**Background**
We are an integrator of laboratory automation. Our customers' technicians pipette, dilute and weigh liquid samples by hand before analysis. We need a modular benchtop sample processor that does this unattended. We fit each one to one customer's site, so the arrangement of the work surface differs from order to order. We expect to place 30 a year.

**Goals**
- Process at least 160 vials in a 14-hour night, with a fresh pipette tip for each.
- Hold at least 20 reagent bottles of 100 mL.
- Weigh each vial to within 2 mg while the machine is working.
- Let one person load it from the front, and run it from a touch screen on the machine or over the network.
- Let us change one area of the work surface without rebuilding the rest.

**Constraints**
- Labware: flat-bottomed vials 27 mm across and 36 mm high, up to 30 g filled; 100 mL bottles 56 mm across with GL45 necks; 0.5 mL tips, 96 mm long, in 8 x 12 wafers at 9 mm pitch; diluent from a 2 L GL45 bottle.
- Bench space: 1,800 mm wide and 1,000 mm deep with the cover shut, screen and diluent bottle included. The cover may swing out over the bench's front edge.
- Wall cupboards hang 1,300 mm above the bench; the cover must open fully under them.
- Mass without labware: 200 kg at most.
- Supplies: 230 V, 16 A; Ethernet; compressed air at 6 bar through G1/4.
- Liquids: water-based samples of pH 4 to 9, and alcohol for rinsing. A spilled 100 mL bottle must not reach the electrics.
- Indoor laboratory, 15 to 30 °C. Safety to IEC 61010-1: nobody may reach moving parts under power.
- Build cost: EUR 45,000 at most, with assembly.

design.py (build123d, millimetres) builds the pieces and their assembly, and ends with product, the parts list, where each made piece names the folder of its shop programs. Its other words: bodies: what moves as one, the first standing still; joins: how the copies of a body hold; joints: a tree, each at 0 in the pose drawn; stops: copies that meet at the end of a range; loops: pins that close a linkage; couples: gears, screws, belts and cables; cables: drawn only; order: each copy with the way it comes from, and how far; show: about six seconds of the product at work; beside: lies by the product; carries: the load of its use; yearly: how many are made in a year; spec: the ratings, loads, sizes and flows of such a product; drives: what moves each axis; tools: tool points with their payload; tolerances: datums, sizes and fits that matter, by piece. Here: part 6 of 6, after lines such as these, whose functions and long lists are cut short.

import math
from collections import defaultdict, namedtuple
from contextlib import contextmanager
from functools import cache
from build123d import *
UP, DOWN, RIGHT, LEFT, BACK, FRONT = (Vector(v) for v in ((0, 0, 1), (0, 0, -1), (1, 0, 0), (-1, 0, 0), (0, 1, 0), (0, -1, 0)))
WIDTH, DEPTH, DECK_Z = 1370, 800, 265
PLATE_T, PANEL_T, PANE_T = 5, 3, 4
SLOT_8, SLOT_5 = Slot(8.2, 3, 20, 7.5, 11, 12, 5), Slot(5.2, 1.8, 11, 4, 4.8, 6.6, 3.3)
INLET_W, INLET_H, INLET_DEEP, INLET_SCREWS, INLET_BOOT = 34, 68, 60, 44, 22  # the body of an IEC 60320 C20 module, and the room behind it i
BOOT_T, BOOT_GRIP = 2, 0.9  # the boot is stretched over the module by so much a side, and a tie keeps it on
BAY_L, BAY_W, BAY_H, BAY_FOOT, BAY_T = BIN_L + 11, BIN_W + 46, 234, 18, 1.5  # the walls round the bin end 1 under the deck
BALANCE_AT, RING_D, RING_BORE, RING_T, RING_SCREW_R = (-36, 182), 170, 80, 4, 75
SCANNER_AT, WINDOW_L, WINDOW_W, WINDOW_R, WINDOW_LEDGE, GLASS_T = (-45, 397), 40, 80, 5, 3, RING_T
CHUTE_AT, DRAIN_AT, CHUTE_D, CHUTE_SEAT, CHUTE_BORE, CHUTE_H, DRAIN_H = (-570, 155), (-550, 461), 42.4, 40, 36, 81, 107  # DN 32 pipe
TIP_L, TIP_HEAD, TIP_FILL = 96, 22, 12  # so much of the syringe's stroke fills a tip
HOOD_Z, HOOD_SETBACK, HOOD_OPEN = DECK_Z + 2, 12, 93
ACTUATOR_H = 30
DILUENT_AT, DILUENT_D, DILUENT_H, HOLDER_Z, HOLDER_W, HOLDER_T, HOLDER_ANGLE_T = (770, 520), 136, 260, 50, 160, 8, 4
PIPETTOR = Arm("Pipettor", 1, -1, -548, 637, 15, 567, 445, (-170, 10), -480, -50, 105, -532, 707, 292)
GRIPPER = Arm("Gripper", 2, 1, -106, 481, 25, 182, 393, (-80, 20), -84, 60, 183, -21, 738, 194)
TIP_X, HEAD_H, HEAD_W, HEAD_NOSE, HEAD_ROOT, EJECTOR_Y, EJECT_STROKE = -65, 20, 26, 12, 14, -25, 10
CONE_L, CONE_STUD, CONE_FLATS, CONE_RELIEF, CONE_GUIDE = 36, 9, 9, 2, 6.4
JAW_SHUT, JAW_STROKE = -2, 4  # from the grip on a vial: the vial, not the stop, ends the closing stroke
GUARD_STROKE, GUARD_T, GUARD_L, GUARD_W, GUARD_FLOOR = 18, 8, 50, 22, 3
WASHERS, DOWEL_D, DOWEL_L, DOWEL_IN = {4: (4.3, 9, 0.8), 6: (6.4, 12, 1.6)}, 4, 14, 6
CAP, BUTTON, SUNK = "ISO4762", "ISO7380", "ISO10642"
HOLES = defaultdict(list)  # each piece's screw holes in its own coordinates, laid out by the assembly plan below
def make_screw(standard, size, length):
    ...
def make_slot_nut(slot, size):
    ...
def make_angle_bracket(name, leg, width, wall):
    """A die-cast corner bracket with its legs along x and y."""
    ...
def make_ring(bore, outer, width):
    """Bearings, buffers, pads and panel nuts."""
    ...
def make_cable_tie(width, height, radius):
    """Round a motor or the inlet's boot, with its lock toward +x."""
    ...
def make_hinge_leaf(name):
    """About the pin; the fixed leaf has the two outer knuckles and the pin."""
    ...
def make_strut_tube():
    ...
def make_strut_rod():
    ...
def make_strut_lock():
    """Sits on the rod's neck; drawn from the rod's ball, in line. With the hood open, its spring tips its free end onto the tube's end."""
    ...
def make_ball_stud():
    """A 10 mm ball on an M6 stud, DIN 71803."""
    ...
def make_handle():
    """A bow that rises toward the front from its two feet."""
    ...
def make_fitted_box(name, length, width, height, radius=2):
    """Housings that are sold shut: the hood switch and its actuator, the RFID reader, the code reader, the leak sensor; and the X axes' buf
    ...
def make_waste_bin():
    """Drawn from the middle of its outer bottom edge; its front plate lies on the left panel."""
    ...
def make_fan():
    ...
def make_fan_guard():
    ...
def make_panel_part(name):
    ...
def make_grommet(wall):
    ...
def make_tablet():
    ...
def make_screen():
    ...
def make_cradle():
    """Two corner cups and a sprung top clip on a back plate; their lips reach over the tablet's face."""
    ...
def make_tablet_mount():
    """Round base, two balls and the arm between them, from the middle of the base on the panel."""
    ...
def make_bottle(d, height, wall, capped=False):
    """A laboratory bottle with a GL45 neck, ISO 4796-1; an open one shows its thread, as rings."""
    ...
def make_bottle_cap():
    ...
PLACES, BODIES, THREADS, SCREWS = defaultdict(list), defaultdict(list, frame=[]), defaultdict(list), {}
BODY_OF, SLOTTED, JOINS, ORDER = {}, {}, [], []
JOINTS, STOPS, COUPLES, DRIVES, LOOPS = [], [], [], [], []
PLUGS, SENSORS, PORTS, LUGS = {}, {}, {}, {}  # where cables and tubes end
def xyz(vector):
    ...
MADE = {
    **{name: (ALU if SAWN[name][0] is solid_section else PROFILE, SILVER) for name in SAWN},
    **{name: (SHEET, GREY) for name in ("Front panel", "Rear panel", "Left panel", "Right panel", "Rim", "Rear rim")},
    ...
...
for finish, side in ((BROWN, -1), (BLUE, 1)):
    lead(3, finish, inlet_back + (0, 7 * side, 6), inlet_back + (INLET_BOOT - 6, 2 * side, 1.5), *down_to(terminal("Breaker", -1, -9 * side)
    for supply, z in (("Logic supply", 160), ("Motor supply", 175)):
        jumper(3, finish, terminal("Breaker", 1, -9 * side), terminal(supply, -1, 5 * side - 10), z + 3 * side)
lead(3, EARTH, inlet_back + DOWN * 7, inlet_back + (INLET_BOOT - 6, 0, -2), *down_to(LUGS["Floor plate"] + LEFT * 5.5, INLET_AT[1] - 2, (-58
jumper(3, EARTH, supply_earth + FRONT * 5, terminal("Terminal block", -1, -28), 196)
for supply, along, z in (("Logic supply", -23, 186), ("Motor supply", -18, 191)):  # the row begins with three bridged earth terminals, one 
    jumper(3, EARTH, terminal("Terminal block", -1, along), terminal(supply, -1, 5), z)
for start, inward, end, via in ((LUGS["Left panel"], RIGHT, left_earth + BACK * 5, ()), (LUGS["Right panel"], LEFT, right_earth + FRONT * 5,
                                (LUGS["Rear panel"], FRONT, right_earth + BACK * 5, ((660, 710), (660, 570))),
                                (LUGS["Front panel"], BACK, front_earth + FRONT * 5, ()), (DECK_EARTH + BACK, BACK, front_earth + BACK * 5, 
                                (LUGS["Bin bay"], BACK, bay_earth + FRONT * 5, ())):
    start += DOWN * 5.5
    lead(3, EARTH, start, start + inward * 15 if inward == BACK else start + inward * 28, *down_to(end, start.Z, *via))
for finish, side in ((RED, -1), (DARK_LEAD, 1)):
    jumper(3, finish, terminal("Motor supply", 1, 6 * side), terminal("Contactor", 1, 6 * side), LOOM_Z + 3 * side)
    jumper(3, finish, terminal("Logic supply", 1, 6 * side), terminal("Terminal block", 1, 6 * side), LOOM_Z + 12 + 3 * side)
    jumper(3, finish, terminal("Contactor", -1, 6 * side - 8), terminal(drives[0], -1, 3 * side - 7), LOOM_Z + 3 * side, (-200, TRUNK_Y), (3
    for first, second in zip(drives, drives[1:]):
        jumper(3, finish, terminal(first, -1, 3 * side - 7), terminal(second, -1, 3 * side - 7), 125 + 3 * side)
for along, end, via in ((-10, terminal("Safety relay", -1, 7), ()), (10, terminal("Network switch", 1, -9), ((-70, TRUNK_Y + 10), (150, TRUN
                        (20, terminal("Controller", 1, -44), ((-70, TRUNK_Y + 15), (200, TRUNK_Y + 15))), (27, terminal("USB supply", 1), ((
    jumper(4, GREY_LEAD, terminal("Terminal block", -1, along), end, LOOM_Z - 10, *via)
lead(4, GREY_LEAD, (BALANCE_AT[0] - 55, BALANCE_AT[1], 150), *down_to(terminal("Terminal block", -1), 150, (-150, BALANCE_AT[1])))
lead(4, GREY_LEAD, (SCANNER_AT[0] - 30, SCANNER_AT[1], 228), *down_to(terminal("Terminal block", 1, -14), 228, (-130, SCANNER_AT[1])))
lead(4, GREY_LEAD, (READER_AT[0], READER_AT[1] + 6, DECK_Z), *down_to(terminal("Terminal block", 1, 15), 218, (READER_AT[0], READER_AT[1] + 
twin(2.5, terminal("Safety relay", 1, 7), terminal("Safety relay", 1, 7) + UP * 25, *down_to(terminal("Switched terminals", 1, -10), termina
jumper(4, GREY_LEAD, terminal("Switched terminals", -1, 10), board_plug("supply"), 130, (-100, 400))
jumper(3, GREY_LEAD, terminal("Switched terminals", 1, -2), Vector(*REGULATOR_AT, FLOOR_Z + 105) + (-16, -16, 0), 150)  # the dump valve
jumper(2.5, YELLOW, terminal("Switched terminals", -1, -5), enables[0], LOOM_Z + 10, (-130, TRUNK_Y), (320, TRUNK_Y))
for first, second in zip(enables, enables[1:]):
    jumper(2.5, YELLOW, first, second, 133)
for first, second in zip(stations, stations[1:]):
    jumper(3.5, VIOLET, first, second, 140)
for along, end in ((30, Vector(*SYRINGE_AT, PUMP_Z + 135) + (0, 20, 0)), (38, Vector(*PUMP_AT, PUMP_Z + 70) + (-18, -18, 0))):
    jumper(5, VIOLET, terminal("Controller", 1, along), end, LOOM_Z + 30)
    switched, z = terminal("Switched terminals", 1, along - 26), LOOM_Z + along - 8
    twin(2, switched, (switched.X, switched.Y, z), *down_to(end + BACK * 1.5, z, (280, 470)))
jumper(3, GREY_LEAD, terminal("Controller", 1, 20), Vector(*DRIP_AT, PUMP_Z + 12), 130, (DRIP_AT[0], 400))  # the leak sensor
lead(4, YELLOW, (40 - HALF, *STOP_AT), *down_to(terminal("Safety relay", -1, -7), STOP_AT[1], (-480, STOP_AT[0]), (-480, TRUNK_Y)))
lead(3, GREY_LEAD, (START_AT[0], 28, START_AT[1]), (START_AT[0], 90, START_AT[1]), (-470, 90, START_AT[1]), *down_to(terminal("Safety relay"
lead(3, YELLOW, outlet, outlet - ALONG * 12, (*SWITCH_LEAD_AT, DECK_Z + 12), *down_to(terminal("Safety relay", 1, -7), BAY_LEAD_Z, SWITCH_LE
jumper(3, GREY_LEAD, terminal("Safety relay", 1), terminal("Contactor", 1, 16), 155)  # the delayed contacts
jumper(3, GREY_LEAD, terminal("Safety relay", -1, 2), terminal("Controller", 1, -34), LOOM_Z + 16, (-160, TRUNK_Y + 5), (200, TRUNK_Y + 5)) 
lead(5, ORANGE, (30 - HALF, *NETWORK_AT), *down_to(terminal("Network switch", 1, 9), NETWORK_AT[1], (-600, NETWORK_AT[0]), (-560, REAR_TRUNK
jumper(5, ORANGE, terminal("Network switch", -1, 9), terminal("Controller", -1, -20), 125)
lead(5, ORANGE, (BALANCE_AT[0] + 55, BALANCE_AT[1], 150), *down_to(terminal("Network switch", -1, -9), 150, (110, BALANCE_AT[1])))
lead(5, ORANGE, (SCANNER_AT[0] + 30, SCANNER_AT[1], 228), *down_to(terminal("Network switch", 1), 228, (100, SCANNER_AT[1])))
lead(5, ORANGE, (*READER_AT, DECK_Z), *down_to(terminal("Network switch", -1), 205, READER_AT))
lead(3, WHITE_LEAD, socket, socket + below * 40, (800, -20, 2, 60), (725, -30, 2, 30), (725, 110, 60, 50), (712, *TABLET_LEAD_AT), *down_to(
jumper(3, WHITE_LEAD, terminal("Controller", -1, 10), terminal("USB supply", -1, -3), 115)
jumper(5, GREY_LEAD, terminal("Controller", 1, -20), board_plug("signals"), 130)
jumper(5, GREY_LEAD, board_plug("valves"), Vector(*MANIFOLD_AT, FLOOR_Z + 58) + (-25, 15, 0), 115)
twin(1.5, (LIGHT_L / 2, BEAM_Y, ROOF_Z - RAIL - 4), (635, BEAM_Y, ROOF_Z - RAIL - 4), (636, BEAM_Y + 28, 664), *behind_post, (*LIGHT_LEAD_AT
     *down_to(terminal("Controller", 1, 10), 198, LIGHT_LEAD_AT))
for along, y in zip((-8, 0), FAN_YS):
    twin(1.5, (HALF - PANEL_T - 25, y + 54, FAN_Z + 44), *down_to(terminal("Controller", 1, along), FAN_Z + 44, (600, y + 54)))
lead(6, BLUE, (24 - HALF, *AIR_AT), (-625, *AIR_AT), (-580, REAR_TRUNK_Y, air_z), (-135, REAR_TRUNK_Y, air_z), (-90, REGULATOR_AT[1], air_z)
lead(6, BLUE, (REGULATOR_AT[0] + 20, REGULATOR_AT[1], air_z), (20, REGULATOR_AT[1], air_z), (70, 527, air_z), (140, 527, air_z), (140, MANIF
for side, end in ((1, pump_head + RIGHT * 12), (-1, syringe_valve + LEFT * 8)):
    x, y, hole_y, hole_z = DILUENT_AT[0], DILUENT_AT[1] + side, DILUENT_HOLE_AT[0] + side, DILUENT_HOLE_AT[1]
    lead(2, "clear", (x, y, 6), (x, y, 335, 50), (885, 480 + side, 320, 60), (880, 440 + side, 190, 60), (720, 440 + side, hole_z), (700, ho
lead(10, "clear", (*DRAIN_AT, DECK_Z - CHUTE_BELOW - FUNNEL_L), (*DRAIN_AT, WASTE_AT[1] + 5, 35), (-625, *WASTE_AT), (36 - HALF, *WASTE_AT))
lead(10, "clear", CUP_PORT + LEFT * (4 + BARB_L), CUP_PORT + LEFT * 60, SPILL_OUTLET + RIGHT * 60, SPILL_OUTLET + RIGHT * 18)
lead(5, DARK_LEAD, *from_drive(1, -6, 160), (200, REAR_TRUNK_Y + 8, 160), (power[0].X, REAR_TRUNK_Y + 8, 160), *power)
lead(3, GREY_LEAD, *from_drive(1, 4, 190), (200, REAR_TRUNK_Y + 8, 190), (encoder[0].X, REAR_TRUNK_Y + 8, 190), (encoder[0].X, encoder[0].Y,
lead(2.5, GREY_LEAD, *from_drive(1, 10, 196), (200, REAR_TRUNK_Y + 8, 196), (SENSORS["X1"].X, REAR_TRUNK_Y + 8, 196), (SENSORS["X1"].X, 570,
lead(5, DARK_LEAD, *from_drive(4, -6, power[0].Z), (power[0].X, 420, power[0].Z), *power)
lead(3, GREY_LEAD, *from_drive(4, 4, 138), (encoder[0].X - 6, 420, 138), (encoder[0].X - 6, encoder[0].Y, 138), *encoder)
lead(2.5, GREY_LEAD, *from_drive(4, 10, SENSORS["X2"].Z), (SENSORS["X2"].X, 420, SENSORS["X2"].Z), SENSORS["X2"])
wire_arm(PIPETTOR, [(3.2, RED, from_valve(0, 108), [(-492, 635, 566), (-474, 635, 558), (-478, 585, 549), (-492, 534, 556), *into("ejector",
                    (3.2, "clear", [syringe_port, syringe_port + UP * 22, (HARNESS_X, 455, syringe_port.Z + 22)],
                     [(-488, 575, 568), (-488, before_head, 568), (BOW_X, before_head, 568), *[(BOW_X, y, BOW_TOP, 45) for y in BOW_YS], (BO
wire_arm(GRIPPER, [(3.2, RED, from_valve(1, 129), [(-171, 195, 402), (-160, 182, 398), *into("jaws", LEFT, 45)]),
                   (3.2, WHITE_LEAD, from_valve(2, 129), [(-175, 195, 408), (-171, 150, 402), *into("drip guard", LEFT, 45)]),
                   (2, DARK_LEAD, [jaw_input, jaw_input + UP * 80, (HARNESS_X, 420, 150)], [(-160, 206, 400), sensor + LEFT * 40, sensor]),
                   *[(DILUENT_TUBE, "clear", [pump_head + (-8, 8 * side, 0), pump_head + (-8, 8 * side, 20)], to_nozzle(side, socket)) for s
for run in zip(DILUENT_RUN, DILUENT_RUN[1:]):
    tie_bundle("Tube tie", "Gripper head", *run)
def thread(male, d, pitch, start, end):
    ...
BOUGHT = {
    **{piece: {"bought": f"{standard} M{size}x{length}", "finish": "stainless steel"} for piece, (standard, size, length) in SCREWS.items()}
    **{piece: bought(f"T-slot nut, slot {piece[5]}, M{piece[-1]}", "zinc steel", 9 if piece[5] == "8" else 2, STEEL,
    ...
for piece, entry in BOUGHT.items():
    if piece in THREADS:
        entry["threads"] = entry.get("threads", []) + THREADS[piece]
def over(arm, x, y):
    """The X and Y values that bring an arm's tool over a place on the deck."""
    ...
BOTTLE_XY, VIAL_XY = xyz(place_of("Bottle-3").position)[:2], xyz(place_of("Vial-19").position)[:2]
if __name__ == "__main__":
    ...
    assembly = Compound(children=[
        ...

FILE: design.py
        *[place * make_cable_tie(INLET_W + 2 * BOOT_T, INLET_H + 2 * BOOT_T, 2 + BOOT_T) for place in PLACES["Boot tie"]],  # Boot tie
        *[place * make_ring(*WASHERS[6]) for place in PLACES["Washer M6"]],  # Washer M6
        *[place * make_fan() for place in PLACES["Fan"]],  # Fan
        *[place * make_fan_guard() for place in PLACES["Fan guard"]],  # Fan guard
        *[place * make_grommet(PANEL_T) for place in PLACES["Grommet"]],  # Grommet
        *[place * make_grommet(BAY_T) for place in PLACES["Bay grommet"]],  # Bay grommet
        *[place * make_tablet_mount() for place in PLACES["Tablet mount"]],  # Tablet mount
        *[place * make_cradle() for place in PLACES["Tablet cradle"]],  # Tablet cradle
        *[place * make_tablet() for place in PLACES["Tablet"]],  # Tablet
        *[place * make_screen() for place in PLACES["Tablet screen"]],  # Tablet screen
        *[place * make_bottle(DILUENT_D, DILUENT_H, 3.5, capped=True) for place in PLACES["Diluent bottle"]],  # Diluent bottle
        *[place * make_ring(0, DILUENT_D - 7.2, 120) for place in PLACES["Diluent"]],  # Diluent
        *[place * make_bottle_cap() for place in PLACES["Bottle cap"]],  # Bottle cap
        *[place * make_panel_part("Start button") for place in PLACES["Start button"]],  # Start button
        *[place * make_waste_bin() for place in PLACES["Waste bin"]],  # Waste bin
        *[place * make_angle_bracket("Hood bracket", 36, 18, 3) for place in PLACES["Hood bracket"]],  # Hood bracket
        *[place * make_fitted_box("Switch actuator", 19, 38, ACTUATOR_H) for place in PLACES["Switch actuator"]],  # Switch actuator
        *[place * make_ring(0, 14, HOOD_Z - DECK_Z) for place in PLACES["Hood bumper"]],  # Hood bumper
        *[place * make_hinge_leaf("Hood hinge leaf") for place in PLACES["Hood hinge leaf"]],  # Hood hinge leaf
        *[place * make_hinge_leaf("Fixed hinge leaf") for place in PLACES["Fixed hinge leaf"]],  # Fixed hinge leaf
        *[place * make_strut_tube() for place in PLACES["Strut tube"]],  # Strut tube
        *[place * make_strut_rod() for place in PLACES["Strut rod"]],  # Strut rod
        *[place * make_strut_lock() for place in PLACES["Strut lock"]],  # Strut lock
        *[place * make_ball_stud() for place in PLACES["Ball stud"]],  # Ball stud
        *[place * make_ring(*WASHERS[4]) for place in PLACES["Washer M4"]],  # Washer M4
        *[place * make_handle() for place in PLACES["Handle"]],  # Handle
        *[place * make_slot_nut(SLOT_5, 4) for place in PLACES["Slot 5 nut M4"]],  # Slot 5 nut M4
        *[place * make_slot_nut(SLOT_8, 4) for place in PLACES["Slot 8 nut M4"]],  # Slot 8 nut M4
        *[place * make_slot_nut(SLOT_8, 6) for place in PLACES["Slot 8 nut M6"]],  # Slot 8 nut M6
        *[place * make_slot_nut(SLOT_8, 8) for place in PLACES["Slot 8 nut M8"]],  # Slot 8 nut M8
        *[place * make_screw(SUNK, 3, 8) for place in PLACES["Countersunk screw M3x8, thread lock"]],  # Countersunk screw M3x8, thread lock
        *[place * make_screw(SUNK, 3, 6) for place in PLACES["Countersunk screw M3x6, thread lock"]],  # Countersunk screw M3x6, thread lock
        *[place * make_screw(SUNK, 3, 12) for place in PLACES["Countersunk screw M3x12"]],  # Countersunk screw M3x12
        *[place * make_screw(SUNK, 4, 10) for place in PLACES["Countersunk screw M4x10"]],  # Countersunk screw M4x10
        *[place * make_screw(SUNK, 4, 10) for place in PLACES["Countersunk screw M4x10, thread lock"]],  # Countersunk screw M4x10, thread lock
        *[place * make_screw(SUNK, 4, 16) for place in PLACES["Countersunk screw M4x16"]],  # Countersunk screw M4x16
        *[place * make_screw(SUNK, 5, 20) for place in PLACES["Countersunk screw M5x20"]],  # Countersunk screw M5x20
        *[place * make_screw(SUNK, 6, 10) for place in PLACES["Countersunk screw M6x10"]],  # Countersunk screw M6x10
        *[place * make_screw(SUNK, 6, 16) for place in PLACES["Countersunk screw M6x16"]],  # Countersunk screw M6x16
        *[place * make_screw(CAP, 3, 8) for place in PLACES["Cap screw M3x8, thread lock"]],  # Cap screw M3x8, thread lock
        *[place * make_screw(CAP, 3, 12) for place in PLACES["Cap screw M3x12"]],  # Cap screw M3x12
        *[place * make_screw(CAP, 3, 12) for place in PLACES["Cap screw M3x12, thread lock"]],  # Cap screw M3x12, thread lock
        *[place * make_screw(CAP, 3, 16) for place in PLACES["Cap screw M3x16, thread lock"]],  # Cap screw M3x16, thread lock
        *[place * make_screw(CAP, 3, 30) for place in PLACES["Cap screw M3x30, thread lock"]],  # Cap screw M3x30, thread lock
        *[place * make_screw(CAP, 4, 8) for place in PLACES["Cap screw M4x8"]],  # Cap screw M4x8
        *[place * make_screw(CAP, 4, 10) for place in PLACES["Cap screw M4x10, thread lock"]],  # Cap screw M4x10, thread lock
        *[place * make_screw(CAP, 4, 12) for place in PLACES["Cap screw M4x12, thread lock"]],  # Cap screw M4x12, thread lock
        *[place * make_screw(CAP, 4, 16) for place in PLACES["Cap screw M4x16, thread lock"]],  # Cap screw M4x16, thread lock
        *[place * make_screw(CAP, 4, 16) for place in PLACES["Cap screw M4x16"]],  # Cap screw M4x16
        *[place * make_screw(CAP, 4, 20) for place in PLACES["Cap screw M4x20, thread lock"]],  # Cap screw M4x20, thread lock
        *[place * make_screw(CAP, 4, 20) for place in PLACES["Cap screw M4x20"]],  # Cap screw M4x20
        *[place * make_screw(CAP, 4, 25) for place in PLACES["Cap screw M4x25"]],  # Cap screw M4x25
        *[place * make_screw(CAP, 4, 50) for place in PLACES["Cap screw M4x50"]],  # Cap screw M4x50
        *[place * make_screw(CAP, 5, 12) for place in PLACES["Cap screw M5x12, thread lock"]],  # Cap screw M5x12, thread lock
        *[place * make_screw(CAP, 5, 16) for place in PLACES["Cap screw M5x16, thread lock"]],  # Cap screw M5x16, thread lock
        *[place * make_screw(CAP, 5, 20) for place in PLACES["Cap screw M5x20, thread lock"]],  # Cap screw M5x20, thread lock
        *[place * make_screw(CAP, 6, 12) for place in PLACES["Cap screw M6x12"]],  # Cap screw M6x12
        *[place * make_screw(CAP, 6, 16) for place in PLACES["Cap screw M6x16"]],  # Cap screw M6x16
        *[place * make_screw(CAP, 6, 20) for place in PLACES["Cap screw M6x20"]],  # Cap screw M6x20
        *[place * make_screw(CAP, 6, 25) for place in PLACES["Cap screw M6x25"]],  # Cap screw M6x25
        *[place * make_screw(CAP, 6, 30) for place in PLACES["Cap screw M6x30"]],  # Cap screw M6x30
        *[place * make_screw(CAP, 6, 40) for place in PLACES["Cap screw M6x40"]],  # Cap screw M6x40
        *[place * make_screw(CAP, 6, 45) for place in PLACES["Cap screw M6x45"]],  # Cap screw M6x45
        *[place * make_screw(BUTTON, 3, 5) for place in PLACES["Button screw M3x5, thread lock"]],  # Button screw M3x5, thread lock
        *[place * make_screw(BUTTON, 3, 6) for place in PLACES["Button screw M3x6, thread lock"]],  # Button screw M3x6, thread lock
        *[place * make_screw(BUTTON, 3, 6) for place in PLACES["Button screw M3x6"]],  # Button screw M3x6
        *[place * make_screw(BUTTON, 3, 8) for place in PLACES["Button screw M3x8"]],  # Button screw M3x8
        *[place * make_screw(BUTTON, 3, 8) for place in PLACES["Button screw M3x8, thread lock"]],  # Button screw M3x8, thread lock
        *[place * make_screw(BUTTON, 3, 20) for place in PLACES["Button screw M3x20"]],  # Button screw M3x20

        *[place * make_screw(BUTTON, 4, 6) for place in PLACES["Button screw M4x6"]],  # Button screw M4x6
        *[place * make_screw(BUTTON, 4, 8) for place in PLACES["Button screw M4x8"]],  # Button screw M4x8
        *[place * make_screw(BUTTON, 4, 10) for place in PLACES["Button screw M4x10"]],  # Button screw M4x10
        *[place * make_screw(BUTTON, 4, 10) for place in PLACES["Button screw M4x10, thread lock"]],  # Button screw M4x10, thread lock
        *[place * make_screw(BUTTON, 4, 12) for place in PLACES["Button screw M4x12"]],  # Button screw M4x12
        *[place * make_screw(BUTTON, 4, 14) for place in PLACES["Button screw M4x14"]],  # Button screw M4x14
        *[place * make_screw(BUTTON, 4, 16) for place in PLACES["Button screw M4x16"]],  # Button screw M4x16
        *[place * make_screw(BUTTON, 4, 16) for place in PLACES["Button screw M4x16, thread lock"]],  # Button screw M4x16, thread lock
        *[place * make_screw(BUTTON, 4, 20) for place in PLACES["Button screw M4x20"]],  # Button screw M4x20
        *[place * make_screw(BUTTON, 4, 35) for place in PLACES["Button screw M4x35"]],  # Button screw M4x35
        *[place * make_screw(BUTTON, 4, 40) for place in PLACES["Button screw M4x40"]],  # Button screw M4x40
        *[place * make_screw(BUTTON, 5, 25) for place in PLACES["Button screw M5x25"]],  # Button screw M5x25
        *[place * make_screw(BUTTON, 6, 16) for place in PLACES["Button screw M6x16"]],  # Button screw M6x16
        *[place * make_screw(BUTTON, 6, 16) for place in PLACES["Button screw M6x16, thread lock"]],  # Button screw M6x16, thread lock
        *[place * make_screw(BUTTON, 8, 12) for place in PLACES["Button screw M8x12"]],  # Button screw M8x12
    ])

product = {
    "name": "Modular lab sample processor with two gantry arms",
    "yearly": 30,
    "pieces": {**{piece: {"folder": piece.lower().replace(" ", "_"), "material": material, "finish": finish} for piece, (material, finish) in MADE.items()}, **BOUGHT},
    "bodies": dict(BODIES),
    "joins": JOINS,
    "joints": JOINTS,
    "stops": STOPS,
    "loops": LOOPS,
    "couples": COUPLES,
    "drives": DRIVES,
    "tools": TOOLS,
    # Supply rails
    #   230 V 16 A: inlet with switch, fuse and filter > breaker > both supplies
    #   Earth: inlet > its own stud in the floor plate; the supplies' earth terminals, each panel, the bin bay and the deck's frame have a lead to other screws in it
    #   48 V 10 A: motor supply > contactor > six stepper drives (X 5 A, Y and Z 1.8 A a phase; about 7 A drawn with all axes at peak)
    #   24 V 10 A: logic supply > fused terminals > controller, safety relay, network switch, drives' logic and brakes, balance, both readers
    #     and the USB supply (about 3 A, with light and fans)
    #   24 V switched: safety relay's instant contacts > switched terminals > both pumps, valve board, dump valve and the drives' enable inputs (about 2 A)
    #   5 V 3 A: USB supply > tablet
    # Drives 1 to 6 take X1, Z1, Y1, X2, Z2, Y2: each has a motor cable (Z: with the brake's pair) and an encoder cable; Y and Z home sensors join it, X ones have a lead
    # Stop circuit: stop button and hood switch > the safety relay's two channels. At once the pumps stop, the air is dumped (the jaws' springs keep the vial),
    #   and the drives brake their axes (X from 800 mm/s in 0.12 s and 45 mm) and close the Z brakes; 0.3 s later the contactor cuts the 48 V.
    #   A signal contact tells the controller, and the start button resets the relay
    # Controller: CAN to the drives and both pumps, Ethernet to balance and readers, USB through the hub to the tablet, four outputs to the valve board,
    #   1 A outputs to the light and each fan, inputs from the jaw sensor and the leak sensor
    # Valve board: four valves (ejector, jaws, drip guard, one spare)
    "cables": CABLES,
    "order": tidied(ORDER),
    "beside": ["Diluent bottle-1"],
    # In use the gripper brings a vial from any tray to the balance, where both tools dose into it; the needles are primed into a bottle in the rack
    "show": [
        {"move": {"Z2": -39, **over(PIPETTOR, *BOTTLE_XY)}, "seconds": 0.6},
        {"move": {"right jaw": JAW_STROKE, "Z1": -153}, "seconds": 0.6},
        {"move": {"right jaw": 0, "syringe": TIP_FILL}, "seconds": 0.4},
        {"move": {"Z2": 10, "Z1": 0}, "seconds": 0.5},
        {"move": over(GRIPPER, *SCANNER_AT), "seconds": 0.4},
        {"move": {**over(GRIPPER, 465, 150), **over(PIPETTOR, *VIAL_XY)}, "seconds": 0.8},
        {"move": {"Z1": -150, "syringe": 1, "drip guard": GUARD_STROKE}, "seconds": 0.6},
        {"move": {"Z1": 0, "drip guard": 0}, "seconds": 0.4},
        {"move": {**over(PIPETTOR, *DRAIN_AT), **over(GRIPPER, *BALANCE_AT)}, "seconds": 0.9},
        {"move": {"Z1": -75, "syringe": 0, "Z2": 0}, "seconds": 0.3},
        {"move": {"Z1": 0}, "seconds": 0.3},
        {"move": over(PIPETTOR, *CHUTE_AT), "seconds": 0.5},
        {"move": {"Z1": -120}, "seconds": 0.4},
        {"move": {"ejector": EJECT_STROKE, "tip": 30}, "seconds": 0.3},
    ],
    "tolerances": {piece: {"general": "ISO 2768-mK", "features": [{"at": xyz(h.at + h.way * 2), "d": h.d, "size": "H7", "position": 0.03} for h in reamed]}
                   for piece in MADE if len(reamed := [h for h in HOLES[piece] if h.kind == "dowel"]) > 1},
    "carries": [{"on": ["Rack base-1"], "newtons": 55}],  # 24 full bottles
    "spec": {
        "grams": 180000, "volts": 230, "watts": 750,  # the power is an estimate
        "mates": [["Air inlet-1", "G1/4"]],
        "loads": [{"on": "Tip cone-1", "newtons": 100, "way": [0, 0, 1]}],  # seating a tip
        "flows": [{"of": "water", "bar": 0.3, "in": xyz(PORTS["pipette"]), "out": xyz(Vector(TOOLS[0]["at"]) + UP * 2), "bore": 1.5}],
    },
}
product["pieces"]["Tip cone"]["threads"] = thread(True, 6, 1, CONE_RELIEF, CONE_STUD)
product["pieces"]["Dosing head"]["threads"] = THREADS["Dosing head"]
